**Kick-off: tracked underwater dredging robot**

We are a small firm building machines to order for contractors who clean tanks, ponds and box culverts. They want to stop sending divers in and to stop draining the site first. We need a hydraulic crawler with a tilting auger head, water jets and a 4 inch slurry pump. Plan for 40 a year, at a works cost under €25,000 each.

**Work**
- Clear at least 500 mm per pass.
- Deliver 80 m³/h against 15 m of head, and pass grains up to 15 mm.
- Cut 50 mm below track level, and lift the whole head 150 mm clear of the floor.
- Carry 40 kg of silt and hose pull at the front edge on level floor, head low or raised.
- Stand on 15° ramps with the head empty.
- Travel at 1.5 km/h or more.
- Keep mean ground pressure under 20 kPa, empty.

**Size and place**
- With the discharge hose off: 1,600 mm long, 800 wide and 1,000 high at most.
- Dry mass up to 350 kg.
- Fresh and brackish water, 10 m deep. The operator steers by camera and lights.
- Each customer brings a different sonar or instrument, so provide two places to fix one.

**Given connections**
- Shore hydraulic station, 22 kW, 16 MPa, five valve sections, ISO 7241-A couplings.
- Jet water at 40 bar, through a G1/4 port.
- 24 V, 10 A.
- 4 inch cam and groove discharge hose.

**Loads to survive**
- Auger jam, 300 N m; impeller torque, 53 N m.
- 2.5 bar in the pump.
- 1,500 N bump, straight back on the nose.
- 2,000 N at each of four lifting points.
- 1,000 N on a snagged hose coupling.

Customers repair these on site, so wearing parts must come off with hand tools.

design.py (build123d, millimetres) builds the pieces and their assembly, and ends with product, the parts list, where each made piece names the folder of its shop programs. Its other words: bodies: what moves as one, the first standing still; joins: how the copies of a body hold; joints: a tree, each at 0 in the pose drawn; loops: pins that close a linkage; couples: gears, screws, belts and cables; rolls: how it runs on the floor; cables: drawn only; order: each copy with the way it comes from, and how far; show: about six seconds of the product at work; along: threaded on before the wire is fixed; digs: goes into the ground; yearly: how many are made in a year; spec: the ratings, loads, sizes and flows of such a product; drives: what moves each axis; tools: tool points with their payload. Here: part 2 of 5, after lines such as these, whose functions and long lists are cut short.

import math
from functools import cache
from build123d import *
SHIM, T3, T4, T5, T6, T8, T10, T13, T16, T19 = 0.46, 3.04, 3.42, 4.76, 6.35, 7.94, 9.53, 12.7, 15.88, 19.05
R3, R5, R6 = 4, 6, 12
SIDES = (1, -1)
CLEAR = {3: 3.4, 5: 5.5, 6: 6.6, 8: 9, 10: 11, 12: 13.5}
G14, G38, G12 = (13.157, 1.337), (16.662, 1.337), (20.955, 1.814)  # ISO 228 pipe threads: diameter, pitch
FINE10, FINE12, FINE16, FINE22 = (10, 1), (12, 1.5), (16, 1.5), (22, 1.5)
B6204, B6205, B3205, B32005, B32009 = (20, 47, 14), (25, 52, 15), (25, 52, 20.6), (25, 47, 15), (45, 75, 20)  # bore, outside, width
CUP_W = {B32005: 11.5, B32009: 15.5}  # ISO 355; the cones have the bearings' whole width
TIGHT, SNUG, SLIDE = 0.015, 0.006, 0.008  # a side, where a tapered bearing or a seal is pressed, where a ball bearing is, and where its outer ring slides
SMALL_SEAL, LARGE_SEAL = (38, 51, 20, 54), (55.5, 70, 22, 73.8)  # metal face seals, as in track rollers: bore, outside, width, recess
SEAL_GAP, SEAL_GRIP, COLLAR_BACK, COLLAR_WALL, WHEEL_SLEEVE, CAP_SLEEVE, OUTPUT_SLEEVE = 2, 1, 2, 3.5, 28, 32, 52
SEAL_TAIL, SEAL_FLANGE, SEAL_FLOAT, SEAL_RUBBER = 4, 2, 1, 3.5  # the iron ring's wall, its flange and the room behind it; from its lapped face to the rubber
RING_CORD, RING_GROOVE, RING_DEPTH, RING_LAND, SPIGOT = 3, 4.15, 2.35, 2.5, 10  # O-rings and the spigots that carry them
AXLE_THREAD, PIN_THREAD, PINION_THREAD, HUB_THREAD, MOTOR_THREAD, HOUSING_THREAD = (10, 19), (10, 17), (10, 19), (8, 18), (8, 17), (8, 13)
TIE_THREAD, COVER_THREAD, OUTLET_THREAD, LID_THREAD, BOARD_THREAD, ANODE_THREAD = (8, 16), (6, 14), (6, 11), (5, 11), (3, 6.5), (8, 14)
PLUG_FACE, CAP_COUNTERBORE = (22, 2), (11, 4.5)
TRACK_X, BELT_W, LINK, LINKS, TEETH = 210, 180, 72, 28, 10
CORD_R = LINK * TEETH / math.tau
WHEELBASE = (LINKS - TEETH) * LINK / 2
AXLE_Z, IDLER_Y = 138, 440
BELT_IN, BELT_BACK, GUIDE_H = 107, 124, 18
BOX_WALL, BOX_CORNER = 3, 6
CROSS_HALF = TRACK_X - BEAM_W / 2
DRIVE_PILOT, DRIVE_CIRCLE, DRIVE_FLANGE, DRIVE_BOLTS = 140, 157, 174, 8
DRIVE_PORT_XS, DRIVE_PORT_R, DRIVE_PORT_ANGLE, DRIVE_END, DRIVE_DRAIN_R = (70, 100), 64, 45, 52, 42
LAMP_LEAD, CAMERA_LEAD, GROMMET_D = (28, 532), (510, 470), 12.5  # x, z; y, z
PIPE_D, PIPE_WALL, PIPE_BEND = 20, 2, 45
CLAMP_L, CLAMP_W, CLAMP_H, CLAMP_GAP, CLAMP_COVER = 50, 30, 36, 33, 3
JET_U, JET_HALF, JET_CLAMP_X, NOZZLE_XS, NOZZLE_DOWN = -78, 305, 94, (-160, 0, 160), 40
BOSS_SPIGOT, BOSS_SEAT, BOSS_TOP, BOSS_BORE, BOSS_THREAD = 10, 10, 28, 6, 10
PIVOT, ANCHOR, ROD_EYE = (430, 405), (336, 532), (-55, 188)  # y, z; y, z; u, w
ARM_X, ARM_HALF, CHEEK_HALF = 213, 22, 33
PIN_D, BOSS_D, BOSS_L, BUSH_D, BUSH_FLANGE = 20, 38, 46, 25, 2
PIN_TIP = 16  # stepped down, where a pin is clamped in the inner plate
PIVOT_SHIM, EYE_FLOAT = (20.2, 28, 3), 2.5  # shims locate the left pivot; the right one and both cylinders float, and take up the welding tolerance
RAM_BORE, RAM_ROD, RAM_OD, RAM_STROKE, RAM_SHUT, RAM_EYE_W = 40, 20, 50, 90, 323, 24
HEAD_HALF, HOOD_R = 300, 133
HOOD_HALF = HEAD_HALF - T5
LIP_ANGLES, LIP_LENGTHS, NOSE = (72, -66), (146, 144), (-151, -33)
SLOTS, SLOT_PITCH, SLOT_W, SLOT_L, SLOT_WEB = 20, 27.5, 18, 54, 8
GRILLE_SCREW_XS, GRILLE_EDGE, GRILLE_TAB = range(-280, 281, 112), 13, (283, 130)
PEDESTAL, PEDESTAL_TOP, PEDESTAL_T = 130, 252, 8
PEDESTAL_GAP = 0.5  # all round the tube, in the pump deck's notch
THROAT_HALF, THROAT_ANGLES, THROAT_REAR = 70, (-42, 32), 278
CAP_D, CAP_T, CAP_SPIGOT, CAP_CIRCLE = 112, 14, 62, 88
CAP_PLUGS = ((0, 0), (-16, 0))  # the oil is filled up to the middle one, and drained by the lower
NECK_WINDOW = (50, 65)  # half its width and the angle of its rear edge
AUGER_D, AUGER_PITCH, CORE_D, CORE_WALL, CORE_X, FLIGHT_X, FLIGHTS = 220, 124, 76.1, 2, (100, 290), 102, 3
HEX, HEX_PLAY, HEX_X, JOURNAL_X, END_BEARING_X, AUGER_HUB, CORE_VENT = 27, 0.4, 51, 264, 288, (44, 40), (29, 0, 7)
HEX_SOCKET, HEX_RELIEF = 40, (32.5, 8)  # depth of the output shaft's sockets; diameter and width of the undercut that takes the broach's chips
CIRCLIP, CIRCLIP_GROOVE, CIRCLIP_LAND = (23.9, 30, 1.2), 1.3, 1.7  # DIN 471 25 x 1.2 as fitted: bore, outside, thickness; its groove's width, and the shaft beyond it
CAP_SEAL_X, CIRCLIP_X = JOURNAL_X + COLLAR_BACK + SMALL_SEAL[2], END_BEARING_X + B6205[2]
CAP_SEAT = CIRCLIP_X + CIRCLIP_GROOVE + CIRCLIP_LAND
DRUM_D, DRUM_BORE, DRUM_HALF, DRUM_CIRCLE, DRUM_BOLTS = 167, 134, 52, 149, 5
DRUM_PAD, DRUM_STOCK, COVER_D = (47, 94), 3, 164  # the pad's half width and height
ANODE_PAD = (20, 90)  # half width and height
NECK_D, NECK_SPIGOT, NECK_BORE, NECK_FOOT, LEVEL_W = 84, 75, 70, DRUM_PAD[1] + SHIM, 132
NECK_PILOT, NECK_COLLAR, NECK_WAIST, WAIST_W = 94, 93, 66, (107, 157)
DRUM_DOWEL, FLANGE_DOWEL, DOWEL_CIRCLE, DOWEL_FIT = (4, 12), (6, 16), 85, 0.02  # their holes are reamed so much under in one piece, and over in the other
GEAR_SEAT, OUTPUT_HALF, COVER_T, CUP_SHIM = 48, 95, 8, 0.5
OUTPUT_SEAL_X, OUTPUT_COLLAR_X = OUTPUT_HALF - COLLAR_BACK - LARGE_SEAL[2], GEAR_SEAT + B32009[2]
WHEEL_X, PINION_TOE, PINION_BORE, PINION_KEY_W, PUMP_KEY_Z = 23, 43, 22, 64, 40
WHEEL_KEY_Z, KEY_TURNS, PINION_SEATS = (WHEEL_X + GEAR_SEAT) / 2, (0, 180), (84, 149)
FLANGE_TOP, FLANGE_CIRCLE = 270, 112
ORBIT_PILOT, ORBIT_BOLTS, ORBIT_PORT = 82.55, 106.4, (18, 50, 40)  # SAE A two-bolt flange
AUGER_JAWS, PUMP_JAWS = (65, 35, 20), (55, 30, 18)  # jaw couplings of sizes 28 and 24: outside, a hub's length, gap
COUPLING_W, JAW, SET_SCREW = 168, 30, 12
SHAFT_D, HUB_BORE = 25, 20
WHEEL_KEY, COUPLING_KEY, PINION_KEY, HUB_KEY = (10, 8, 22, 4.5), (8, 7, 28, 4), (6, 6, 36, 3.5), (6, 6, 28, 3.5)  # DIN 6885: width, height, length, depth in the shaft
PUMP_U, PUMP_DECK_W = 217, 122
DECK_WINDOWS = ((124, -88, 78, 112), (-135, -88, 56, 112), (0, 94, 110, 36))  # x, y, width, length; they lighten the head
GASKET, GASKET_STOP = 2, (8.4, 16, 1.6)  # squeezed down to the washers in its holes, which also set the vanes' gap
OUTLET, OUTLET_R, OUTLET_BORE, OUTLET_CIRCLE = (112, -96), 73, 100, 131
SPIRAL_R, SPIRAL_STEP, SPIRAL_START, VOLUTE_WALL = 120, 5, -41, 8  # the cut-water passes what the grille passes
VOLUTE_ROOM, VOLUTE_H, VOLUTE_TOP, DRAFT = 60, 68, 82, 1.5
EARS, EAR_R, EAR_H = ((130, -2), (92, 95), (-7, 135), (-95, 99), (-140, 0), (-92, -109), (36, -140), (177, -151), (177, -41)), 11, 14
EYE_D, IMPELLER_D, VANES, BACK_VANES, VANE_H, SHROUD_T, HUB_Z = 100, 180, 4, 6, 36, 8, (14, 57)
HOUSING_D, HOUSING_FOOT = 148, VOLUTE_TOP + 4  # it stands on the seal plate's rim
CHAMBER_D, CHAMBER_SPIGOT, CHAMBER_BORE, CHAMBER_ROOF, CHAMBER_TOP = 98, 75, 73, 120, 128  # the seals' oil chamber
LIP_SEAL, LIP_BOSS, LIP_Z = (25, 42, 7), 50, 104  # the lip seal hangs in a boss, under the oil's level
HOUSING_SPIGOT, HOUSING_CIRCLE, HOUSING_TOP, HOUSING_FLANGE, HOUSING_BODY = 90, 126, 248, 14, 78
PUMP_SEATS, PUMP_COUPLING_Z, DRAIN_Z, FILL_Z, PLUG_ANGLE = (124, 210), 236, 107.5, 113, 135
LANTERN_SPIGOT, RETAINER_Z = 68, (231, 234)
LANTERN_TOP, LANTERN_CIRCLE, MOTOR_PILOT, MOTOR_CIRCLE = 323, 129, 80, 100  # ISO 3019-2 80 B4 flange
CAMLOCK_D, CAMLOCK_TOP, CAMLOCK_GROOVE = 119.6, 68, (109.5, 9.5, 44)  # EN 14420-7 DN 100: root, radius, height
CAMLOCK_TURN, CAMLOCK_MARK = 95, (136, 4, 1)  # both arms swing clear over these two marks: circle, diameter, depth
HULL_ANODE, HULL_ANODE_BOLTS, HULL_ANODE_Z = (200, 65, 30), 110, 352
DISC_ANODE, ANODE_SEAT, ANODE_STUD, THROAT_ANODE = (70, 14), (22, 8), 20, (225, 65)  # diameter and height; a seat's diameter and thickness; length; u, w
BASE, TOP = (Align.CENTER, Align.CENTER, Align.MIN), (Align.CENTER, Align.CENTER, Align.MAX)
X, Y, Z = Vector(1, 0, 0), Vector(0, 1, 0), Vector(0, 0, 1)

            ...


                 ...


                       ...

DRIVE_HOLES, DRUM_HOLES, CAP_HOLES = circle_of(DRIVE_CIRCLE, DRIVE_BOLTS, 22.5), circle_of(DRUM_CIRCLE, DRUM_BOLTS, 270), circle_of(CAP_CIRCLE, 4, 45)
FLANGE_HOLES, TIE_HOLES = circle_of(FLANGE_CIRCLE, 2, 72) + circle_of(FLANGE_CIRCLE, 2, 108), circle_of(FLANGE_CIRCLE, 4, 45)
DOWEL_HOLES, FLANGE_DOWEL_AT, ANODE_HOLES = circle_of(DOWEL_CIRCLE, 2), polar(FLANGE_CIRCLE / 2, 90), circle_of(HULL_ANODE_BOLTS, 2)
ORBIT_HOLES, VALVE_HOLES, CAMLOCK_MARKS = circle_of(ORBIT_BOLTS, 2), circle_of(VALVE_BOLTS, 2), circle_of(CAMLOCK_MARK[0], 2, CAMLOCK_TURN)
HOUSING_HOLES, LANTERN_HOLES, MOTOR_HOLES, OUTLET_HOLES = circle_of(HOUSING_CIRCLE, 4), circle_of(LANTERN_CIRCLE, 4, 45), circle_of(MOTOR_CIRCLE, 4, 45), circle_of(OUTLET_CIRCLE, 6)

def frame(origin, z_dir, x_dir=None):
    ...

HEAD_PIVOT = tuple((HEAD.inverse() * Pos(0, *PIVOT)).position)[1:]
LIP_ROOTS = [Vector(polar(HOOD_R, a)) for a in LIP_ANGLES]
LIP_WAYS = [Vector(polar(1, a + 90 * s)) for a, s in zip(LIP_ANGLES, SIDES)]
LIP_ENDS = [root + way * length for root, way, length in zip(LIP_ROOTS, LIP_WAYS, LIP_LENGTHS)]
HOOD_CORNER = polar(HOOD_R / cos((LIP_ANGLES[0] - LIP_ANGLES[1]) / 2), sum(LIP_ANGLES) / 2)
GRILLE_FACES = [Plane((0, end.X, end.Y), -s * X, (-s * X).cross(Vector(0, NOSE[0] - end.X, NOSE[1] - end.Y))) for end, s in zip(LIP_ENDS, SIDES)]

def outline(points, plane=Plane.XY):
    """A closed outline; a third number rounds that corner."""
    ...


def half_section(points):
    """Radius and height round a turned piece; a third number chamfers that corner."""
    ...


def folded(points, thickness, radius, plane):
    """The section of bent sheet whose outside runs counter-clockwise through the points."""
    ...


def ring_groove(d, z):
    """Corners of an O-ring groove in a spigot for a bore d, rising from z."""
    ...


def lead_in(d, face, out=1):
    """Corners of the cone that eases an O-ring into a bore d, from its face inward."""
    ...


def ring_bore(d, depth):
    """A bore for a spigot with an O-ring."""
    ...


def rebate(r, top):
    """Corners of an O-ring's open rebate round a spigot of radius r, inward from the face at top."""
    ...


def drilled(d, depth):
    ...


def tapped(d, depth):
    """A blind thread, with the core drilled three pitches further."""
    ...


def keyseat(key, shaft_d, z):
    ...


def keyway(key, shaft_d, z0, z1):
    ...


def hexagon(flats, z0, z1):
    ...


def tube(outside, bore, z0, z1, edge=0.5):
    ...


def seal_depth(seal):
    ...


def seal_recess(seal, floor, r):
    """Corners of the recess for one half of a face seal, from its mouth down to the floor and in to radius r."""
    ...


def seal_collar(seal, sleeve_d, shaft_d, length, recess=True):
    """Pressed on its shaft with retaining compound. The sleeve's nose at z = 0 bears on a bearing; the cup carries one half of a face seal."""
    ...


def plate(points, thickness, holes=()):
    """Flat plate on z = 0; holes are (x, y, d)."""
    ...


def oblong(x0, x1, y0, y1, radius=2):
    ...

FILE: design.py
# ---------------------------------------------------------------- pins of the tilt linkage

def pin(half):
    """Its bolt clamps the inner plate against the shoulder, so that it can't turn; tip and head stand clear."""
    r, tip_r, tip, head = PIN_D / 2 - 0.03, PIN_TIP / 2 - 0.03, 0.5 - half, half + 0.5
    with BuildPart() as piece:
        revolve(half_section([(0, tip), (tip_r, tip, 0.8), (tip_r, T5 - half), (r, T5 - half, 0.3), (r, head - 1.5), (r - 0.3, head - 1.5), (r - 0.3, head), (PIN_D / 2 + 4.5, head), (PIN_D / 2 + 4.5, head + 5, 1), (0, head + 5)]))
        with Locations(frame((0, 0, tip), -Z)):
            tapped(*PIN_THREAD)
    return piece.part


def make_pivot_pin(): return pin(CHEEK_HALF)
def make_rod_pin(): return pin(ARM_HALF)
def make_anchor_spacer(): return tube(32, PIN_D + 0.2, RAM_EYE_W / 2 + EYE_FLOAT, CHEEK_HALF - T5)
def make_pivot_boss(): return tube(BOSS_D, BUSH_D, -BOSS_L / 2, BOSS_L / 2, 0.8)


def make_pivot_bush():
    r, bore = BUSH_D / 2 + 0.025, PIN_D / 2 + 0.04
    with BuildPart() as bush:
        revolve(half_section([(bore, -20, 0.4), (r, -20, 0.6), (r, 0), (16, 0), (16, BUSH_FLANGE, 0.3), (bore, BUSH_FLANGE, 0.5)]))
    return bush.part


# ---------------------------------------------------------------- head

def on_lip(u):
    """The point of the hood's upper lip at u."""
    return u, LIP_ROOTS[0].Y + (u - LIP_ROOTS[0].X) * LIP_WAYS[0].Y / LIP_WAYS[0].X


def hood_section():
    return outline([tuple(LIP_ENDS[0])[:2], (*NOSE, R5), tuple(LIP_ENDS[1])[:2], (*HOOD_CORNER, HOOD_R)])


def make_hood():
    tips = [end - way * 0.5 for end, way in zip(LIP_ENDS, LIP_WAYS)]
    half, rear = NECK_WINDOW
    window = [polar(HOOD_R - 20, rear), polar(HOOD_R + 20, rear), *[tuple(Vector(on_lip(-half)) + Vector(polar(off, LIP_ANGLES[0])))[:2] for off in (20, -20)]]
    mouth = [(0, 0), *[polar(2 * HOOD_R, a) for a in (THROAT_ANGLES[0] + 3, THROAT_ANGLES[1])]]
    with BuildPart() as hood:
        extrude(folded([tips[1], HOOD_CORNER, tips[0]], T3, HOOD_R - T3, Plane.YZ), HOOD_HALF, both=True)
        extrude(outline(window, Plane.YZ), half, both=True, mode=Mode.SUBTRACT)  # for the gear neck and its tie bolts
        extrude(outline(mouth, Plane.YZ), THROAT_HALF - T3 - 2, both=True, mode=Mode.SUBTRACT)  # suction mouth
    return hood.part


def make_end_plate(stock=0):  # both are bored in line once the head is welded
    with BuildPart() as piece:
        extrude(hood_section(), T5)
        Hole(CAP_SPIGOT / 2 - stock)
        with Locations(CAP_HOLES):
            Hole(6 / 2)
    return piece.part


def make_grille():
    outer = [Vector(face.origin.Y + T4 * face.z_dir.Y, face.origin.Z + T4 * face.z_dir.Z) for face in GRILLE_FACES]
    a, b = (Vector(face.z_dir.Y, face.z_dir.Z) for face in GRILLE_FACES)
    with BuildPart() as grille:
        extrude(folded([outer[0], Vector(NOSE) + (a + b) * T4 / (1 + a.dot(b)), outer[1]], T4, R5, Plane.YZ), HEAD_HALF, both=True)
        for face, rows in zip(GRILLE_FACES, (3, 2)):
            with BuildSketch(face):
                with Locations((0, 24 + (rows * (SLOT_L + SLOT_WEB) - SLOT_WEB) / 2)):
                    with GridLocations(SLOT_PITCH, SLOT_L + SLOT_WEB, SLOTS, rows):
                        RectangleRounded(SLOT_W, SLOT_L, 2)
                with Locations([(x, GRILLE_EDGE) for x in GRILLE_SCREW_XS], [(s * GRILLE_TAB[0], GRILLE_TAB[1]) for s in SIDES if rows == 3]):
                    Circle(CLEAR[6] / 2)
            extrude(amount=T4, mode=Mode.SUBTRACT)
    return grille.part


def make_grille_rail():
    return plate(oblong(-HOOD_HALF, HOOD_HALF, T3 + 0.5, 24, 0), T6, [(x, GRILLE_EDGE, 6) for x in GRILLE_SCREW_XS])


def make_grille_tab():
    edge = HOOD_HALF - GRILLE_TAB[0]
    return plate([(edge, -16), (edge, 16), (-11, 16, 6), (-11, -16, 6)], T6, [(0, 0, 6)])


def arm_plate(pin_d):
    (u, w), (pu, pw) = ROD_EYE, HEAD_PIVOT
    with BuildPart() as arm:
        extrude(outline([(u - 22, 150), (90, 0), (132, 8), (150, 90, 90), (190, 140, 90), (325, 232), (pu + 52, pw - 18, 32), (pu + 6, pw + 50, 32), (200, 256, 200), (45, 172, 70), (u + 10, w + 25, 20), (u - 25, w + 20, 20)]), T5)
        extrude(hood_section(), T5, mode=Mode.SUBTRACT)
        with Locations(ROD_EYE):
            Hole(pin_d / 2)
        with Locations(HEAD_PIVOT):
            Hole(BOSS_D / 2 + 0.2)
    return arm.part


def make_outer_arm_plate(): return arm_plate(PIN_D)
def make_inner_arm_plate(): return arm_plate(PIN_TIP)


def make_arm_web():
    return plate(oblong(T5 - ARM_HALF, ARM_HALF - T5, 0, 250, 0), T3)


def make_pedestal():
    with BuildPart() as pedestal:
        with BuildSketch(Plane.XY.offset(PEDESTAL_TOP - PEDESTAL_T)):
            RectangleRounded(PEDESTAL, PEDESTAL, BOX_CORNER)
            RectangleRounded(PEDESTAL - 2 * BOX_WALL, PEDESTAL - 2 * BOX_WALL, BOX_CORNER - BOX_WALL, mode=Mode.SUBTRACT)
        extrude(amount=-150)
        split(bisect_by=Plane((0, *on_lip(0)), X, (0, *polar(1, LIP_ANGLES[0]))))
    return pedestal.part


JET_CLAMP_HOLES = [(s * JET_CLAMP_X, JET_U + k * CLAMP_GAP / 2) for s in SIDES for k in SIDES]


def pedestal_outline():
    half, ear, front, back = PEDESTAL / 2, JET_CLAMP_X + CLAMP_W / 2, JET_U - CLAMP_L / 2, JET_U + CLAMP_L / 2
    side = [(ear - CLAMP_W - 14, -half - 1), (ear - CLAMP_W, front, 3), (ear, front, 3), (ear, back, 3), (half, -30, 6), (half, half, 6)]
    return side + [(-p[0], *p[1:]) for p in side[::-1]]


def make_pedestal_plate():  # faced, bored and reamed on the welded head, from the end plates' bores
    holes = [(0, 0, NECK_PILOT), (*FLANGE_DOWEL_AT, FLANGE_DOWEL[0] - DOWEL_FIT), *[(*p, 8) for p in FLANGE_HOLES], *[(*p, CLEAR[8]) for p in TIE_HOLES], *[(*p, 6) for p in JET_CLAMP_HOLES]]
    return plate(pedestal_outline(), PEDESTAL_T, holes)


def make_gear_neck():  # carries the pinion's bearings and the motor; pilots and dowels line the drum up with the end bearings, and four tie bolts hold it
    r, nose, seat, pilot = NECK_SPIGOT / 2 - 0.05, NECK_FOOT - SPIGOT, B32005[1] / 2 - TIGHT, ORBIT_PILOT / 2 + 0.03
    lower, upper, room = PINION_SEATS[0] + B32005[2], PINION_SEATS[1], COUPLING_W - 3
    collar, waist, body, guide, guide_w = NECK_COLLAR / 2, NECK_WAIST / 2, NECK_D / 2, NECK_PILOT / 2 - 0.03, PEDESTAL_TOP - PEDESTAL_T - 4
    with BuildPart() as neck:
        revolve(half_section([(seat, nose, 0.5), (r, nose, 0.8), *ring_groove(NECK_SPIGOT, nose + RING_LAND), (r, NECK_FOOT), (collar, NECK_FOOT, 0.5), (collar, WAIST_W[0]), (waist, WAIST_W[0]), (waist, WAIST_W[1]), (body, WAIST_W[1]),
                              (body, guide_w), (collar, guide_w), (guide, guide_w + 1), (guide, PEDESTAL_TOP), (PEDESTAL / 2, PEDESTAL_TOP, 0.5), (PEDESTAL / 2, FLANGE_TOP, 1),
                              *rebate(pilot, FLANGE_TOP), (pilot, FLANGE_TOP - 6.5), (NECK_BORE / 2, FLANGE_TOP - 6.5), (NECK_BORE / 2, room), (seat, room, 0.8), (seat, upper), (20, upper), (20, lower), (seat, lower)]))
        with Locations([(*p, FLANGE_TOP) for p in FLANGE_HOLES + TIE_HOLES]):
            Hole(CLEAR[8] / 2)
        with Locations([(*p, FLANGE_TOP) for p in ORBIT_HOLES]):
            Hole(12 / 2)
        with Locations((*FLANGE_DOWEL_AT, FLANGE_TOP)):
            Hole((FLANGE_DOWEL[0] + DOWEL_FIT) / 2)
        with Locations([(*p, WAIST_W[0]) for p in DOWEL_HOLES]):
            drilled(DRUM_DOWEL[0] + DOWEL_FIT, WAIST_W[0] - NECK_FOOT)
        with Locations(frame((0, -waist, LEVEL_W), -Y)):  # the oil stands to this plug, over the lower bearing; the upper one is packed with grease
            drilled(*PLUG_FACE)
            drilled(FINE12[0], waist)
    return neck.part


def drum_casting():
    """A ring drawn out to pads for the neck and an anode; stock lies on the pads, the faces and the bore."""
    r, corner = DRUM_D / 2, (DRUM_PAD[0], DRUM_PAD[1] + DRUM_STOCK + 1)
    side = [polar(r, math.degrees(math.atan2(*corner[::-1]) - math.acos(r / math.hypot(*corner)))), corner]
    front = [polar(r - 2, 152), (-ANODE_PAD[1] - DRUM_STOCK, ANODE_PAD[0])]
    with BuildPart() as casting:
        with BuildSketch():
            Circle(r)
            Polygon(*side, *[(-x, y) for x, y in side[::-1]], align=None)
            Polygon(*front, *[(x, -y) for x, y in front[::-1]], align=None)
        extrude(amount=DRUM_HALF + DRUM_STOCK, taper=DRAFT)
        Cone(DRUM_BORE / 2 - DRUM_STOCK - 1, DRUM_BORE / 2 - DRUM_STOCK + 0.5, DRUM_HALF + DRUM_STOCK, align=BASE, mode=Mode.SUBTRACT)
        mirror(about=Plane.XY)
    return casting.part


def make_gear_drum():
    pad = DRUM_PAD[1]
    with BuildPart() as drum:
        add(drum_casting())
        revolve(half_section([*lead_in(DRUM_BORE, -DRUM_HALF, -1)[::-1], (DRUM_D, -DRUM_HALF), (DRUM_D, DRUM_HALF), *lead_in(DRUM_BORE, DRUM_HALF)]), mode=Mode.INTERSECT)
        split(bisect_by=Plane.XZ.offset(-pad))
        split(bisect_by=Plane.YZ.offset(-ANODE_PAD[1]))
        with Locations([frame((*p, s * DRUM_HALF), s * Z) for s in SIDES for p in DRUM_HOLES]):
            tapped(*COVER_THREAD)
        with Locations(frame((0, pad, 0), Y, Z)):
            ring_bore(NECK_SPIGOT, pad)
            with Locations(TIE_HOLES):
                tapped(*TIE_THREAD)
            with Locations(DOWEL_HOLES):
                drilled(DRUM_DOWEL[0] - DOWEL_FIT, DRUM_DOWEL[1] / 2)
                drilled(DRUM_DOWEL[0] - 0.2, DRUM_DOWEL[1] / 2 + 2)
        with Locations(frame((0, -DRUM_D / 2, 0), -Y)):  # drain plug
            drilled(*PLUG_FACE)
            drilled(FINE12[0], DRUM_D / 2)
        with Locations(frame((-ANODE_PAD[1], 0, 0), -X)):
            tapped(*ANODE_THREAD)
    return drum.part


def make_gear_cover():
    r, nose, seat, flange = DRUM_BORE / 2 - 0.05, DRUM_HALF - SPIGOT, GEAR_SEAT + B32009[2] + CUP_SHIM, DRUM_HALF + COVER_T
    with BuildPart() as cover:
        revolve(half_section([(B32009[1] / 2 - TIGHT, nose, 0.8), (r, nose, 0.8), *ring_groove(DRUM_BORE, nose + RING_LAND), (r, DRUM_HALF), (COVER_D / 2, DRUM_HALF, 0.5), (COVER_D / 2, flange, 1),
                              (48, flange), (48, OUTPUT_SEAL_X + seal_depth(LARGE_SEAL), 2), *seal_recess(LARGE_SEAL, OUTPUT_SEAL_X, 31), (31, seat), (B32009[1] / 2 - TIGHT, seat)]))
        with Locations(DRUM_HOLES):
            Hole(CLEAR[6] / 2)
    return cover.part


def make_output_collar(recess=True): return seal_collar(LARGE_SEAL, OUTPUT_SLEEVE, B32009[0], OUTPUT_HALF - OUTPUT_COLLAR_X, recess)


def make_output_shaft():
    r, floor, (relief_d, relief_w) = B32009[0] / 2 + TIGHT, OUTPUT_HALF - HEX_SOCKET, HEX_RELIEF
    bore = [(HEX / 2, OUTPUT_HALF), (HEX / 2, floor), (relief_d / 2, floor), (relief_d / 2, floor - relief_w), (HEX / 2, floor - relief_w)]
    with BuildPart() as shaft:
        revolve(half_section([(r, -OUTPUT_HALF, 1), (r, -GEAR_SEAT), (26, -GEAR_SEAT), (26, WHEEL_X), (r, WHEEL_X), (r, OUTPUT_HALF, 1), *bore, *[(x, -z) for x, z in bore[::-1]]]))
        add([hexagon(HEX + HEX_PLAY, z, z + HEX_SOCKET).rotate(Axis.Z, 30) for z in (floor, -OUTPUT_HALF)], mode=Mode.SUBTRACT)
        for turn in KEY_TURNS:
            extrude(keyseat(WHEEL_KEY, B32009[0], WHEEL_KEY_Z).rotate(Axis.Z, turn), 10, mode=Mode.SUBTRACT)
    return shaft.part


def make_mesh_shim():  # its sheet is chosen to set the gears' mesh; the neck's O-ring passes through it
    with BuildPart() as shim:
        Cylinder(NECK_COLLAR / 2, SHIM, align=BASE)
        Hole(NECK_SPIGOT / 2 + 1)
        with Locations(DOWEL_HOLES):
            Hole(DRUM_DOWEL[0] / 2 + 0.1)
    return shim.part


def make_pinion_spacer():  # clamped between the cones, and faced to set their play
    return tube(31, B32005[0] + 0.1, PINION_SEATS[0] + B32005[2], PINION_SEATS[1], 0.3)


def make_pinion_shaft():
    r, collar, end = B32005[0] / 2 + TIGHT, PINION_SEATS[1] + B32005[2], COUPLING_W + AUGER_JAWS[1]
    with BuildPart() as shaft:
        revolve(half_section([(0, PINION_TOE + 0.5), (PINION_BORE / 2, PINION_TOE + 0.5, 0.8), (PINION_BORE / 2, PINION_SEATS[0] + 0.5), (r, PINION_SEATS[0] + 0.5, 0.8), (r, collar), (16, collar), (16, COUPLING_W), (SHAFT_D / 2, COUPLING_W),
                              (SHAFT_D / 2, end, 1), (0, end)]))
        for turn in KEY_TURNS:
            extrude(keyseat(PINION_KEY, PINION_BORE, PINION_KEY_W).rotate(Axis.Z, turn), 10, mode=Mode.SUBTRACT)
        extrude(keyseat(COUPLING_KEY, SHAFT_D, COUPLING_W + AUGER_JAWS[1] / 2), 10, mode=Mode.SUBTRACT)
        with Locations(frame((0, 0, PINION_TOE + 0.5), -Z)):
            tapped(*PINION_THREAD)
    return shaft.part


def make_auger_tube():
    with BuildPart() as piece:
        Cylinder(CORE_D / 2, CORE_X[1] - CORE_X[0], align=BASE)
        Hole(CORE_D / 2 - CORE_WALL)
    return piece.part


def make_auger_disc():
    with BuildPart() as disc:
        Cylinder(CORE_D / 2 - CORE_WALL - 0.15, T8, align=BASE)
        add(hexagon(HEX + HEX_PLAY, 0, T8).rotate(Axis.Z, 30), mode=Mode.SUBTRACT)
        with Locations(CORE_VENT[:2]):
            Hole(CORE_VENT[2] / 2)
    return disc.part


def make_auger_hub():  # takes the drive from the hexagon shaft
    rim, (d, length) = CORE_D / 2 - CORE_WALL - 0.15, AUGER_HUB
    with BuildPart() as hub:
        revolve(half_section([(0, 0), (rim, 0, 1), (rim, 8, 0.5), (d / 2, 8), (d / 2, length, 1), (0, length)]))
        add(hexagon(HEX + HEX_PLAY, 0, length).rotate(Axis.Z, 30), mode=Mode.SUBTRACT)
        with Locations(CORE_VENT[:2]):
            Hole(CORE_VENT[2] / 2)
    return hub.part


def flight_face(r):
    """Half the height of a flight's sheet, measured along the axis at radius r."""
    return T3 / 2 * math.hypot(1, AUGER_PITCH / (math.tau * r))


def helicoid(section, hand, first, last):
    """What a section in the XZ plane fills as it is screwed from one angle to the other."""
    path = Edge.make_helix(AUGER_PITCH, AUGER_PITCH * (last - first) / 360, AUGER_D / 3, lefthand=hand < 0)
    return Solid.sweep(section, Wire([path]), is_frenet=True).rotate(Axis.Z, hand * first).translate((0, 0, AUGER_PITCH * first / 360))


def flight(hand):
    radii = (CORE_D / 2 + 0.1, 62, AUGER_D / 2)
    with BuildSketch(Plane.XZ) as section:
        with BuildLine():
            upper, lower = (ThreePointArc(*[(r, s * flight_face(r)) for r in radii]) for s in SIDES)
            Line(upper @ 0, lower @ 0)
            Line(upper @ 1, lower @ 1)
        make_face()
    with BuildPart() as piece:
        add(helicoid(section.sketch.face(), hand, 0.5, 179.5))  # with a root gap for the butt welds
    return piece.part


def make_left_flight(): return flight(1)  # right-hand screw
def make_right_flight(): return flight(-1)  # left-hand screw


def make_auger_shaft():  # a circlip keeps it in its bearing, against the face seal's spring and a reversed auger
    r, root, land = B6205[0] / 2 + SNUG, CIRCLIP[0] / 2, CIRCLIP_X + CIRCLIP_GROOVE
    with BuildPart() as shaft:
        add(hexagon(HEX, HEX_X, JOURNAL_X))
        revolve(half_section([(0, JOURNAL_X), (r, JOURNAL_X), (r, CIRCLIP_X), (root, CIRCLIP_X), (root, land), (r, land), (r, CAP_SEAT, 0.5), (0, CAP_SEAT)]))
        revolve(half_section([(13, HEX_X), (17, HEX_X), (17, HEX_X + 4)]), mode=Mode.SUBTRACT)
    return shaft.part


def make_seal_sleeve(recess=True): return seal_collar(SMALL_SEAL, CAP_SLEEVE, B6205[0], END_BEARING_X - JOURNAL_X, recess)


def make_end_housing():  # the bearing's outer ring slides in from outside; the open bearing and the face seal share one oil bath
    r, spigot = B6205[1] / 2 + SLIDE, CAP_SPIGOT / 2 - 0.03
    with BuildPart() as housing:
        recess = [(p[0], 2 * CAP_SEAL_X - p[1], *p[2:]) for p in seal_recess(SMALL_SEAL, CAP_SEAL_X, 22)]
        revolve(half_section([(spigot, recess[0][1], 1), (spigot, HEAD_HALF), (CAP_D / 2, HEAD_HALF, 0.5), (CAP_D / 2, CAP_SEAT, 0.3), *rebate(r, CAP_SEAT), (r, END_BEARING_X), (22, END_BEARING_X), *recess[::-1]]))
        with Locations([(*p, CAP_SEAT) for p in CAP_HOLES]):
            Hole(CLEAR[6] / 2)
    return housing.part


def make_bearing_cap():  # its spigot shuts the bearing's outer ring in
    top, spigot, nose = HEAD_HALF + CAP_T, B6205[1] / 2 - 0.05, CIRCLIP_X + 0.2
    with BuildPart() as cap:
        revolve(half_section([(22, nose, 0.3), (spigot, nose, 0.5), (spigot, CAP_SEAT), (CAP_D / 2, CAP_SEAT, 0.3), (CAP_D / 2, top, 1.5), (0, top), (0, CAP_SEAT + 2), (22, CAP_SEAT + 2)]))
        with Locations([(*p, top) for p in CAP_HOLES]):
            drilled(CLEAR[6], CAP_T)
            drilled(*CAP_COUNTERBORE)
        with Locations([(*p, top) for p in CAP_PLUGS]):
            drilled(FINE10[0], CAP_T)
    return cap.part


def make_pump_deck():  # its rear corners are cut back to clear the belts
    front, edge, notch = math.sqrt(HOOD_R ** 2 - PUMP_DECK_W ** 2) - PUMP_U, ARM_X - ARM_HALF, PEDESTAL / 2 + PEDESTAL_GAP
    side = [(notch, notch - PUMP_U), (notch, front, 1), (edge, front), (edge, -26, 15), (150, 14, 10), (110, 22, 10), (108, 110, 12), (18, 149, 20)]
    with BuildPart() as deck:
        add(plate(side + [(-p[0], *p[1:]) for p in side[::-1]], T8, [(*p, 8) for p in EARS]))
        with BuildSketch():
            with Locations((0, -25)):
                RectangleRounded(2 * THROAT_HALF - 20, 156, 30)
            for x, y, *size in DECK_WINDOWS:
                with Locations((x, y)):
                    RectangleRounded(*size, 15)
        extrude(amount=T8, mode=Mode.SUBTRACT)
    return deck.part


THROAT_PATH = [polar(HOOD_R + T3, THROAT_ANGLES[0]), (THROAT_REAR, 20), (THROAT_REAR, PUMP_DECK_W)]


def make_throat_floor():
    with BuildPart() as piece:
        extrude(folded(THROAT_PATH, T3, R3, Plane.YZ), THROAT_HALF - T3, both=True)
    return piece.part


def make_throat_side():
    with BuildPart() as piece:
        extrude(outline([polar(60, THROAT_ANGLES[0] - 4), polar(HOOD_R + 4, THROAT_ANGLES[0] - 2), (THROAT_REAR + 4, 17, 8), (THROAT_REAR + 4, PUMP_DECK_W), (60, PUMP_DECK_W), (55, 110)]), T3)
        Hole(HOOD_R)
    return piece.part


def make_jet_bar():
    with BuildPart() as bar:
        Cylinder(PIPE_D / 2, 2 * JET_HALF)
        Hole(PIPE_D / 2 - PIPE_WALL)
        with Locations([frame((PIPE_D / 2, 0, x), X) for x in NOZZLE_XS]):
            drilled(BOSS_SPIGOT, PIPE_D / 2)
    return bar.part


# ---------------------------------------------------------------- slurry pump

VOLUTE_SEATS = (((0, 0), HOUSING_SPIGOT, HOUSING_HOLES, HOUSING_THREAD), (OUTLET, OUTLET_BORE, OUTLET_HOLES, OUTLET_THREAD))


def spiral(grow=0):
    """The volute's outline, or one parallel to it: four quarter circles, each one step larger."""
    with BuildSketch() as sketch:
        with BuildLine():
            arcs = [CenterArc(polar(SPIRAL_STEP / math.sqrt(2), SPIRAL_START + 90 * k + 135), SPIRAL_R + grow + SPIRAL_STEP * k, SPIRAL_START + 90 * k, 90) for k in range(4)]
            Line(arcs[-1] @ 1, arcs[0] @ 0)
        make_face()
    return sketch.sketch


def ear(p):
    """A bolting lug that reaches from its screw to the spiral or the outlet drum; in the waist, to both."""
    with BuildSketch() as sketch:
        for centre, r in (((0, 0), SPIRAL_R + 4 * SPIRAL_STEP), (OUTLET, OUTLET_R)):
            if math.dist(p, centre) < r + 2.5 * EAR_R:
                SlotCenterPoint(Vector(p) + (Vector(centre) - Vector(p)).normalized() * EAR_R, p, 2 * EAR_R)
    return sketch.sketch


def footprint(grow=0, ears=True):
    """Spiral and outlet drum seen from below, with the ears, or without them and with the cut-water rounded."""
    with BuildSketch() as sketch:
        add(spiral(grow))
        with Locations(OUTLET):
            Circle(OUTLET_R + 2 + grow)
        if ears:
            add([ear(p) for p in EARS])
        else:
            fillet([v for v in sketch.vertices() if abs(math.dist((v.X, v.Y), OUTLET) - OUTLET_R - 2 - grow) < 0.01 and math.hypot(v.X, v.Y) < 150], 4)
    return sketch.sketch


def volute_bridge(z):
    """Fills the waist between the two seats."""
    with BuildSketch(Plane.XY.offset(z)) as sketch:
        SlotCenterPoint(Vector(OUTLET) / 2, Vector(OUTLET) * 0.7, 76)
    return sketch.sketch


@cache
def volute_outside():
    with BuildPart() as body:
        extrude(spiral(), VOLUTE_H, taper=DRAFT)
        fillet(body.edges().group_by(Axis.Z)[-1].filter_by(GeomType.CIRCLE), 14)
        with Locations(OUTLET):
            Cone(OUTLET_R + 2, OUTLET_R + 2 - VOLUTE_TOP * tan(DRAFT), VOLUTE_TOP, align=BASE)
        with Locations((0, 0, VOLUTE_H)):
            Cone(78, 77.5, VOLUTE_TOP - VOLUTE_H, align=BASE)
        extrude(volute_bridge(VOLUTE_H), VOLUTE_TOP - VOLUTE_H, taper=DRAFT)
        roof = body.faces().filter_by(Plane.XY).sort_by_distance((-90, 0, VOLUTE_H))[0]
        fillet([edge for edge in roof.edges() if edge.geom_type == GeomType.LINE or edge.radius < 80], 3)
        for p in EARS:
            extrude(ear(p), EAR_H, taper=DRAFT)
        roots = [edge for top in body.faces().filter_by(Plane.XY) if abs(top.center().Z - EAR_H) < 0.01 for edge in top.edges() if edge.geom_type == GeomType.CIRCLE and edge.radius > 50]
        fillet(roots, 2)
    return body.part


@cache
def volute_room():
    with BuildPart() as room:
        extrude(footprint(-VOLUTE_WALL, ears=False), VOLUTE_ROOM, taper=DRAFT)
        fillet(room.edges().group_by(Axis.Z)[-1], 6)
    return room.part


def make_volute():
    with BuildPart() as volute:
        add(volute_outside())
        add(volute_room(), mode=Mode.SUBTRACT)
        with Locations(EARS):
            Hole(CLEAR[8] / 2)
        for centre, bore, holes, size in VOLUTE_SEATS:
            with Locations((*centre, VOLUTE_TOP)):
                ring_bore(bore, 30)
                with Locations(holes):
                    tapped(*size)
    return volute.part


def make_wear_plate():
    with BuildPart() as piece:
        extrude(footprint(), T6)
        Hole(EYE_D / 2)
        with Locations(EARS):
            Hole(CLEAR[8] / 2)
    return piece.part

def make_volute_gasket():
    with BuildPart() as gasket:
        extrude(footprint(), GASKET)
        extrude(footprint(-VOLUTE_WALL, ears=False), GASKET, mode=Mode.SUBTRACT)
        with Locations(EARS):
            Hole(GASKET_STOP[1] / 2 + 0.5)
    return gasket.part


def impeller_casting(stock=0):
    """Semi-open, with backward-curved vanes; back vanes take off the thrust and keep grit from the seal. Stock lies on the faces that are machined."""
    middle, back = VANE_H + SHROUD_T / 2, VANE_H + SHROUD_T
    with BuildPart() as casting:
        revolve(half_section([(0, HUB_Z[0] - stock), (18, HUB_Z[0] - stock), (24, VANE_H), (IMPELLER_D / 2 - 0.2, VANE_H), (IMPELLER_D / 2, middle), (IMPELLER_D / 2 - 0.2, back),
                              (26, back), (23, back + 3), (22.5, HUB_Z[1]), *[(22.4, HUB_Z[1] + stock)] * (stock > 0), (0, HUB_Z[1] + stock)]))
        for k in range(VANES):
            with BuildSketch(Plane.XY.offset(VANE_H)):
                with BuildLine(mode=Mode.PRIVATE) as camber:
                    ThreePointArc(*[polar(r, 360 * k / VANES - a) for r, a in ((44, 0), (62, 48), (82, 88))])
                SlotArc(camber.wire(), 9)
            extrude(amount=VANE_H + stock, dir=-Z, taper=DRAFT)
        with BuildSketch(Plane.XY.offset(back)):
            with PolarLocations(59, BACK_VANES):
                SlotOverall(55, 7)
        extrude(amount=HUB_Z[1] + stock - back, taper=DRAFT)
        for z in (VANE_H, back):
            shroud = casting.faces().filter_by(Plane.XY).sort_by_distance((0, 80, z))[0]
            fillet([edge for wire in shroud.inner_wires() if z == VANE_H or len(wire.edges()) > 1 for edge in wire.edges()], 2.5)
    return casting.part


def make_impeller():  # of hardened alloy steel like the volute
    with BuildPart() as impeller:
        add(impeller_casting())
        Hole(HUB_BORE / 2 + 0.01)
        keyway(HUB_KEY, HUB_BORE, *HUB_Z)
    return impeller.part


def make_seal_plate():  # the pump's back wall: it keeps the slurry off the aluminium housing, carries the face seal's seat and shuts the oil chamber
    low, high, seat = HOUSING_SPIGOT / 2 - 0.05, CHAMBER_SPIGOT / 2 - 0.05, 20 - TIGHT
    nose, top = VOLUTE_TOP - SPIGOT, HOUSING_FOOT + SPIGOT
    with BuildPart() as piece:
        revolve(half_section([(28, nose, 1), (low, nose, 0.8), *ring_groove(HOUSING_SPIGOT, nose + RING_LAND), (low, VOLUTE_TOP), (HOUSING_D / 2, VOLUTE_TOP, 0.5), (HOUSING_D / 2, HOUSING_FOOT, 0.5), (high, HOUSING_FOOT),
                              *ring_groove(CHAMBER_SPIGOT, top - RING_LAND - RING_GROOVE), (high, top, 0.8), (17, top, 1), (17, VOLUTE_TOP + 10), (seat, VOLUTE_TOP + 10), (seat, VOLUTE_TOP, 1), (28, VOLUTE_TOP)]))
        with Locations([(*p, HOUSING_FOOT) for p in HOUSING_HOLES]):
            Hole(CLEAR[8] / 2)
    return piece.part


# On the leaning head the drain plug lies low and the fill plug high; air stays above the fill plug, for the oil to expand into
CHAMBER_PLUGS = [frame((CHAMBER_D / 2, 0, DRAIN_Z), X), frame((0, CHAMBER_D / 2, FILL_Z), Y)]


def make_bearing_housing(recess=True):  # both outer rings slide in
    body, seat, lip, lip_top = HOUSING_BODY / 2, B6205[1] / 2 + SLIDE, LIP_SEAL[1] / 2, LIP_Z + LIP_SEAL[2]
    foot, head, pilot, step, floor = VOLUTE_TOP + HOUSING_FLANGE, HOUSING_TOP - HOUSING_FLANGE, LANTERN_SPIGOT / 2, RETAINER_Z[0], HOUSING_FOOT + SPIGOT + 1
    with BuildPart() as housing:
        revolve(half_section([(HOUSING_D / 2, HOUSING_FOOT, 0.5), (HOUSING_D / 2, foot), (CHAMBER_D / 2, foot), (CHAMBER_D / 2, CHAMBER_TOP), (body, CHAMBER_TOP), (body, head), (70, head), (70, HOUSING_TOP, 1),
                              *rebate(pilot, HOUSING_TOP), (pilot, step), (seat, step, 1), (seat, PUMP_SEATS[0]), (22, PUMP_SEATS[0]), (22, PUMP_SEATS[0] - 1), (lip - 2, PUMP_SEATS[0] - 1), (lip - 2, lip_top), (lip, lip_top), (lip, LIP_Z, 0.8),
                              (CHAMBER_BORE / 2, LIP_Z), (CHAMBER_BORE / 2, floor), (CHAMBER_SPIGOT / 2, floor), *lead_in(CHAMBER_SPIGOT, HOUSING_FOOT, -1)[::-1]]))
        if recess:
            revolve(half_section([(LIP_BOSS / 2, LIP_Z), (CHAMBER_BORE / 2, LIP_Z), (CHAMBER_BORE / 2, CHAMBER_ROOF), (LIP_BOSS / 2, CHAMBER_ROOF)]), mode=Mode.SUBTRACT)
        with Locations([(*p, HOUSING_TOP) for p in turned(HOUSING_HOLES, -PLUG_ANGLE)]):  # those in the top flange let the key through
            Hole(CLEAR[8] / 2)
        with Locations([(*p, HOUSING_TOP) for p in turned(LANTERN_HOLES, -PLUG_ANGLE)]):
            drilled(6, HOUSING_FLANGE)
        with Locations(CHAMBER_PLUGS):
            drilled(*PLUG_FACE)
            drilled(FINE12[0], (CHAMBER_D - CHAMBER_BORE) / 2 + 2)
    return housing.part


def make_pump_shaft(stock=0):  # its seats are ground
    r, collar, end = B6205[0] / 2 + SNUG + stock, PUMP_SEATS[0] + B3205[2], PUMP_COUPLING_Z + PUMP_JAWS[1] + 2
    with BuildPart() as shaft:
        revolve(half_section([(0, HUB_Z[0] + 0.5), (HUB_BORE / 2, HUB_Z[0] + 0.5, 0.8), (HUB_BORE / 2, HUB_Z[1]), (r, HUB_Z[1], 0.5 + stock), (r, collar), (15.5, collar), (15.5, PUMP_SEATS[1]), (r, PUMP_SEATS[1]), (r, end, 1 + stock), (0, end)]))
        extrude(keyseat(HUB_KEY, HUB_BORE, PUMP_KEY_Z), 10, mode=Mode.SUBTRACT)
        extrude(keyseat(COUPLING_KEY, SHAFT_D, PUMP_COUPLING_Z + PUMP_JAWS[1] / 2), 10, mode=Mode.SUBTRACT)
        with Locations(frame((0, 0, HUB_Z[0] + 0.5), -Z)):
            tapped(*HUB_THREAD)
    return shaft.part


def make_bearing_retainer():  # shut in by the lantern's spigot, over the upper outer ring
    r, rim, nose, (low, high) = B6205[1] / 2 - 0.5, LANTERN_SPIGOT / 2 - 0.2, PUMP_SEATS[1] + B6205[2] + 0.2, RETAINER_Z
    with BuildPart() as retainer:
        revolve(half_section([(22, nose, 0.3), (r, nose, 0.3), (r, low), (rim, low, 0.8), (rim, high, 0.3), (22, high, 0.3)]))
    return retainer.part


def make_lantern():
    spigot, nose, room, seat = LANTERN_SPIGOT / 2 - 0.03, RETAINER_Z[1] + 0.1, PUMP_JAWS[0] / 2 + 2, MOTOR_PILOT / 2 + 0.03
    with BuildPart() as lantern:
        revolve(half_section([(room, nose, 0.5), (spigot, nose, 0.8), (spigot, HOUSING_TOP), (70, HOUSING_TOP, 0.5), (70, HOUSING_TOP + 10, 1), (58, HOUSING_TOP + 10), (58, LANTERN_TOP, 1),
                              *rebate(seat, LANTERN_TOP), (seat, HOUSING_TOP + 12), (room, HOUSING_TOP + 12)]))
        with Locations([(*p, HOUSING_TOP) for p in LANTERN_HOLES]):
            Hole(CLEAR[6] / 2)
        with Locations([(*p, LANTERN_TOP) for p in MOTOR_HOLES]):
            tapped(*MOTOR_THREAD)
    return lantern.part


def make_outlet_adapter():
    r, (root, radius, height) = OUTLET_BORE / 2 - 0.05, CAMLOCK_GROOVE
    with BuildPart() as adapter:
        revolve(half_section([(44, -SPIGOT, 0.5), (r, -SPIGOT, 0.8), *ring_groove(OUTLET_BORE, RING_LAND - SPIGOT), (r, 0), (72, 0, 0.5), (72, 8, 1), (CAMLOCK_D / 2, 8), (CAMLOCK_D / 2, CAMLOCK_TOP, 2), (52, CAMLOCK_TOP, 0.5), (52, 14), (44, 2)]))
        with Locations((0, 0, height)):
            Torus(root / 2 + radius, radius, mode=Mode.SUBTRACT)
        with Locations(OUTLET_HOLES):
            Hole(CLEAR[6] / 2)
        with Locations([(*p, 8) for p in CAMLOCK_MARKS]):
            drilled(*CAMLOCK_MARK[1:])
    return adapter.part


# ---------------------------------------------------------------- standard parts

HEADS = {3: (5.5, 5.5, 2, 2.5), 5: (8, 8.5, 3.5, 4), 6: (10, 10, 4, 5), 8: (13, 13, 5.3, 6), 10: (16, 16, 6.4, 8), 12: (18, 18, 7.5, 10)}  # flats, cap head, hexagon height, key


@cache
def make_bolt(d, length):
    flats, _, height, _ = HEADS[d]
    with BuildPart() as bolt:
        add(hexagon(flats, 0, height))
        Cylinder(d / 2, length, align=TOP)
    return bolt.part


@cache
def make_cap_screw(d, length):
    _, head, _, key = HEADS[d]
    with BuildPart() as screw:
        revolve(half_section([(0, -length), (d / 2, -length, 0.4), (d / 2, 0), (head / 2, 0), (head / 2, d, d / 10), (0, d)]))
        add(hexagon(key, 0.45 * d, d), mode=Mode.SUBTRACT)
    return screw.part


@cache
def make_button_screw(length):
    with BuildPart() as screw:
        revolve(outline([(0, -length), (3, -length), (3, 0), (5.25, 0), (5.25, 3.3, 2.8), (0, 3.3)], Plane.XZ))
        add(hexagon(4, 1.3, 3.3), mode=Mode.SUBTRACT)
    return screw.part


def make_set_screw():
    with BuildPart() as screw:
        Cylinder(3, SET_SCREW, align=TOP)
        add(hexagon(3, -4.7, 0), mode=Mode.SUBTRACT)
    return screw.part


@cache
def make_nut(d, flats, height, collar=0):
    with BuildPart() as nut:
        add(hexagon(flats, 0, height))
        if collar:
            Cylinder(flats * 0.47, height + collar, align=BASE)
        Hole(d / 2)
    return nut.part


@cache
def make_ring(bore, outside, height):
    with BuildPart() as ring:
        Cylinder(outside / 2, height, align=BASE)
        Hole(bore / 2)
    return ring.part


def make_circlip():  # DIN 471
    bore, outside, thickness = CIRCLIP
    lug, eye, gap = 4.4, 2, 1
    with BuildPart() as circlip:
        with BuildSketch():
            Circle(outside / 2)
            with Locations([((bore + lug) / 2, s * lug / 2) for s in SIDES]):
                Circle(lug / 2 + 0.1)
                Circle(eye / 2, mode=Mode.SUBTRACT)
            Circle(bore / 2, mode=Mode.SUBTRACT)
            Rectangle(outside, gap, align=(Align.MIN, Align.CENTER), mode=Mode.SUBTRACT)
        extrude(amount=thickness)
    return circlip.part


@cache
def make_bearing_ring(size, outer):
    bore, outside, width = size
    race = bore + 0.32 * (outside - bore)
    return tube(outside, race + 0.5, 0, width, 0.3) if outer else tube(race, bore, 0, width, 0.3)


@cache
def make_sealed_ring(size, outer):
    """The inner ring carries the balls, as one rib that runs in the outer ring's race."""
    bore, outside, width = size
    seat, play = (outside / 2, 0.05) if outer else (bore / 2, 0)
    land, race = bore / 2 + 0.16 * (outside - bore) + play, outside / 2 - 2.5 + play
    with BuildPart() as ring:
        revolve(half_section([(seat, 0, 0.5), (land, 0), (land, 4 - play), (race, 4 - play, 1), (race, width - 4 + play, 1), (land, width - 4 + play), (land, width), (seat, width, 0.5)]))
    return ring.part


@cache
def make_open_ring(size, outer):
    """The inner ring carries the balls, as nine lugs that run in the outer ring's race; oil passes between them."""
    bore, outside, width = size
    land, shoulder, race = bore / 2 + 0.16 * (outside - bore), outside / 2 - 4, outside / 2 - 2.5
    with BuildPart() as ring:
        if outer:
            revolve(half_section([(outside / 2, 0, 0.5), (shoulder, 0), (shoulder, 3.95), (race + 0.05, 3.95), (race + 0.05, width - 3.95), (shoulder, width - 3.95), (shoulder, width), (outside / 2, width, 0.5)]))
        else:
            revolve(half_section([(bore / 2, 0, 0.5), (land, 0), (land, width), (bore / 2, width, 0.5)]))
            add(sectors(land - 1, race, 4, width - 4, 10, 22, 9))
    return ring.part


@cache
def make_taper_ring(size, outer):
    """The cup's back face and the cone's nose lie on z = 0; the cone carries its rollers."""
    bore, outside, width = size
    small, large, nose, cup = outside / 2 - 6, outside / 2 - 2, bore / 2 + 3.5, CUP_W[size]
    with BuildPart() as ring:
        if outer:
            revolve(half_section([(small + 0.1, 0), (outside / 2, 0, 0.6), (outside / 2, cup, 0.3), (large + 0.1, cup)]))
        else:
            revolve(half_section([(bore / 2, 0, 0.5), (nose, 0), (nose, 1), (small + 4 / cup, 1), (large, cup), (large - 1, width), (bore / 2, width, 0.6)]))
    return ring.part


@cache
def make_lip_seal(bore, outside, width):
    with BuildPart() as seal:
        revolve(half_section([(outside / 2, 0, 0.5), (outside / 2, width), (bore / 2 + 1.5, width), (bore / 2, 2), (bore / 2, 1), (bore / 2 + 2.5, 1), (bore / 2 + 3, width - 2), (outside / 2 - 2, width - 2), (outside / 2 - 2, 0)]))
    return seal.part


@cache
def make_seal_half(seal):
    """A hard iron ring with its lapped face upward. It floats in its rubber ring, and touches no metal but its mate."""
    bore, outside, face, _ = (size / 2 for size in seal)
    with BuildPart() as half:
        revolve(half_section([(bore, SEAL_FLOAT), (bore + SEAL_TAIL, SEAL_FLOAT), (bore + SEAL_TAIL, face - SEAL_FLANGE), (outside, face - SEAL_FLANGE), (outside, face), (bore, face, 0.5)]))
    return half.part


@cache
def make_seal_rubber(seal):
    """Seats and springs the iron ring, and insulates it from the recess, which squeezes it by SEAL_GRIP."""
    bore, _, face, recess = (size / 2 for size in seal)
    with BuildPart() as ring:
        revolve(half_section([(bore + SEAL_TAIL, 0), (recess + SEAL_GRIP, 0, 1.5), (recess + SEAL_GRIP, face - SEAL_RUBBER, 1), (bore + SEAL_TAIL + 2, face - SEAL_FLANGE), (bore + SEAL_TAIL, face - SEAL_FLANGE)]))
    return ring.part


def sectors(r0, r1, z0, z1, first, angle, count):
    sector = Solid.revolve(half_section([(r0, z0), (r1, z0), (r1, z1), (r0, z1)]), angle, Axis.Z)
    return [sector.rotate(Axis.Z, first + 360 * k / count) for k in range(count)]


@cache
def make_coupling_hub(size):
    d, length, gap = size
    with BuildPart() as hub:
        add(tube(d, SHAFT_D + 0.02, 0, length))
        add(sectors(d / 3, d / 2 - 0.5, length, length + gap - 2, (45 - JAW) / 2, JAW, 4))
        keyway(COUPLING_KEY, SHAFT_D, 0, length)
        with Locations(frame((-d / 2, 0, length / 2), -X)):
            drilled(6, d / 2)
    return hub.part


def make_coupling_spider(size):
    d, length, gap = size
    with BuildPart() as spider:
        add(tube(2 * d / 3 - 1, d / 2 - 1, length, length + gap))
        add(sectors(d / 3 - 2, d / 2 - 0.5, length + 2, length + gap - 2, (JAW - 45) / 2, 45 - JAW, 8))
    return spider.part


@cache
def make_o_ring(bore, cord=RING_CORD):
    with BuildPart() as ring:
        Torus((bore + cord) / 2, cord / 2)
    return ring.part


@cache
def make_key(key, shaft_d):
    with BuildPart() as piece:
        extrude(keyseat(key, shaft_d, 0), key[1])
    return piece.part


def make_plug():
    with BuildPart() as plug:
        revolve(half_section([(0, -10), (6, -10, 0.6), (6, 0), (8.5, 0), (8.5, 4, 0.6), (0, 4)]))
        add(hexagon(6, -1, 4), mode=Mode.SUBTRACT)
    return plug.part


def make_cap_plug():  # with its sealing ring
    with BuildPart() as plug:
        revolve(half_section([(0, -6.5), (FINE10[0] / 2, -6.5, 0.5), (FINE10[0] / 2, 0), (7, 0), (7, 4.5, 0.6), (0, 4.5)]))
        add(hexagon(5, -0.5, 4.5), mode=Mode.SUBTRACT)
    return plug.part


def make_eye_bolt():  # DIN 580 M12
    with BuildPart() as bolt:
        revolve(half_section([(0, -20.5), (6, -20.5, 1), (6, 0), (15, 0), (15, 4), (8, 10), (0, 10)]))
        with Locations(frame((0, 0, 26), Y, Z)):
            Torus(21, 6)
    return bolt.part


def anode_seats(points, height):
    with Locations([(*p, height) for p in points]):
        drilled(CLEAR[8], height)
        drilled(ANODE_SEAT[0], height - ANODE_SEAT[1])


def make_hull_anode():
    length, width, height = HULL_ANODE
    with BuildPart() as anode:
        with BuildSketch():
            SlotOverall(length, width)
        extrude(amount=height, taper=5)
        fillet(anode.edges().group_by(Axis.Z)[-1], 6)
        anode_seats(ANODE_HOLES, height)
    return anode.part


def make_disc_anode():
    d, height = DISC_ANODE
    with BuildPart() as anode:
        revolve(half_section([(0, 0), (d / 2, 0), (d / 2, 4), (d / 4, height), (0, height)]))
        anode_seats([(0, 0)], height)
    return anode.part


def make_anode_stud():
    with BuildPart() as stud:
        revolve(half_section([(0, 0), (4, 0), (4, ANODE_STUD, 0.6), (0, ANODE_STUD)]))
    return stud.part


def make_gland():
    with BuildPart() as gland:
        revolve(half_section([(0, -8), (6, -8), (6, 5.5), (8.3, 5.5), (8.3, 17), (6, 22), (0, 22)]))
        add(hexagon(15, 0, 3.5))
        Hole(3.25)
    return gland.part


def make_grommet(sheet):
    with BuildPart() as grommet:
        revolve(half_section([(3.25, -2), (7, -2, 0.5), (7, 0), (GROMMET_D / 2, 0), (GROMMET_D / 2, sheet), (7.5, sheet), (7.5, sheet + 2), (3.25, sheet + 2)]))
    return grommet.part


def make_edge_trim(window):  # a rubber channel round a hose window
    grown = lambda by: (window[0] + 2 * by, window[1] + 2 * by, window[2] + by)
    with BuildPart() as trim:
        for z, height, lip in ((-2, 2, 2.5), (0, T3, 0), (T3, 2, 2.5)):
            with BuildSketch(Plane.XY.offset(z)):
                RectangleRounded(*grown(lip))
                RectangleRounded(*grown(-2), mode=Mode.SUBTRACT)
            extrude(amount=height)
    return trim.part


# ---------------------------------------------------------------- bought units

def on_belt(s):
    """The place s along the cords from the top of the idler: x across, y along, z outward from the wheels' centres."""
    half = math.pi * CORD_R
    lap, s = divmod(s, WHEELBASE + half)
    return Pos(0, WHEELBASE / 2, 0) * Rot(180 * lap, 0, 0) * Pos(0, min(s, WHEELBASE) - WHEELBASE / 2, 0) * Rot(-180 * max(s - WHEELBASE, 0) / half, 0, 0)


def make_belt():
    def loop(r):
        with BuildSketch(Plane.YZ) as sketch:
            with Locations((WHEELBASE / 2, 0)):
                SlotCenterToCenter(WHEELBASE, 2 * r)
        return sketch.sketch

    tread = Solid.extrude(outline([(-25, BELT_BACK - 5), (25, BELT_BACK - 5), (19, AXLE_Z + 1), (-19, AXLE_Z + 1)], Plane.YZ), X * 74)
    guide = Solid.extrude(outline([(-15, BELT_IN + 2), (-7, BELT_IN - GUIDE_H), (7, BELT_IN - GUIDE_H), (15, BELT_IN + 2)], Plane.YZ), X * 17)
    with BuildPart() as belt:
        extrude(loop(BELT_BACK), BELT_W / 2, both=True)
        add([on_belt((k + shift) * LINK) * Pos(x, 0, 0) * tread for k in range(LINKS) for shift, x in ((0, 16), (0.5, -90))])
        extrude(loop(AXLE_Z), BELT_W, both=True, mode=Mode.INTERSECT)
        extrude(loop(BELT_IN), BELT_W, both=True, mode=Mode.SUBTRACT)
        add([on_belt((k + 0.5) * LINK) * Pos(x, 0, 0) * guide for k in range(LINKS) for x in (14, -31)])
        with Locations([on_belt(k * LINK) * Pos(0, 0, CORD_R) for k in range(LINKS)]):
            Box(24, 38, 30, mode=Mode.SUBTRACT)
    return belt.part


def drive_port(x):
    return frame((-DRIVE_PORT_R, 0, x), -X, Z)


DRIVE_DRAIN = frame((-DRIVE_DRAIN_R, 0, DRIVE_END), -Z, -X)


def make_drive_case():  # own z is the distance from the robot's middle
    with BuildPart() as case:
        revolve(half_section([(0, DRIVE_END), (60, DRIVE_END, 4), (60, 128), (DRIVE_PILOT / 2, 128, 1), (DRIVE_PILOT / 2, CROSS_HALF), (DRIVE_FLANGE / 2, CROSS_HALF), (DRIVE_FLANGE / 2, CROSS_HALF + 16, 1), (50, CROSS_HALF + 16), (50, 230), (0, 230)]))
        with Locations(drive_port(sum(DRIVE_PORT_XS) / 2)):
            Box(60, 32, 12, align=TOP)
        with Locations([drive_port(x) for x in DRIVE_PORT_XS]):
            drilled(G38[0], 14)
        with Locations(DRIVE_DRAIN):
            drilled(G14[0], 13)
        with Locations([frame((*p, CROSS_HALF), -Z) for p in DRIVE_HOLES]):
            drilled(10, 16)
    return case.part


def make_drive_hub():
    seat = TRACK_X - T13 / 2
    with BuildPart() as hub:
        revolve(half_section([(50.05, CROSS_HALF + 16.1), (72, CROSS_HALF + 16.1, 1), (72, seat - 16), (DRIVE_FLANGE / 2, seat - 16, 1), (DRIVE_FLANGE / 2, seat), (DRIVE_PILOT / 2, seat), (DRIVE_PILOT / 2, 270, 3), (60, 270), (60, 278, 3), (0, 278), (0, 231), (50.05, 231)]))
        with Locations([(*p, seat) for p in DRIVE_HOLES]):
            drilled(10, 16)
    return hub.part
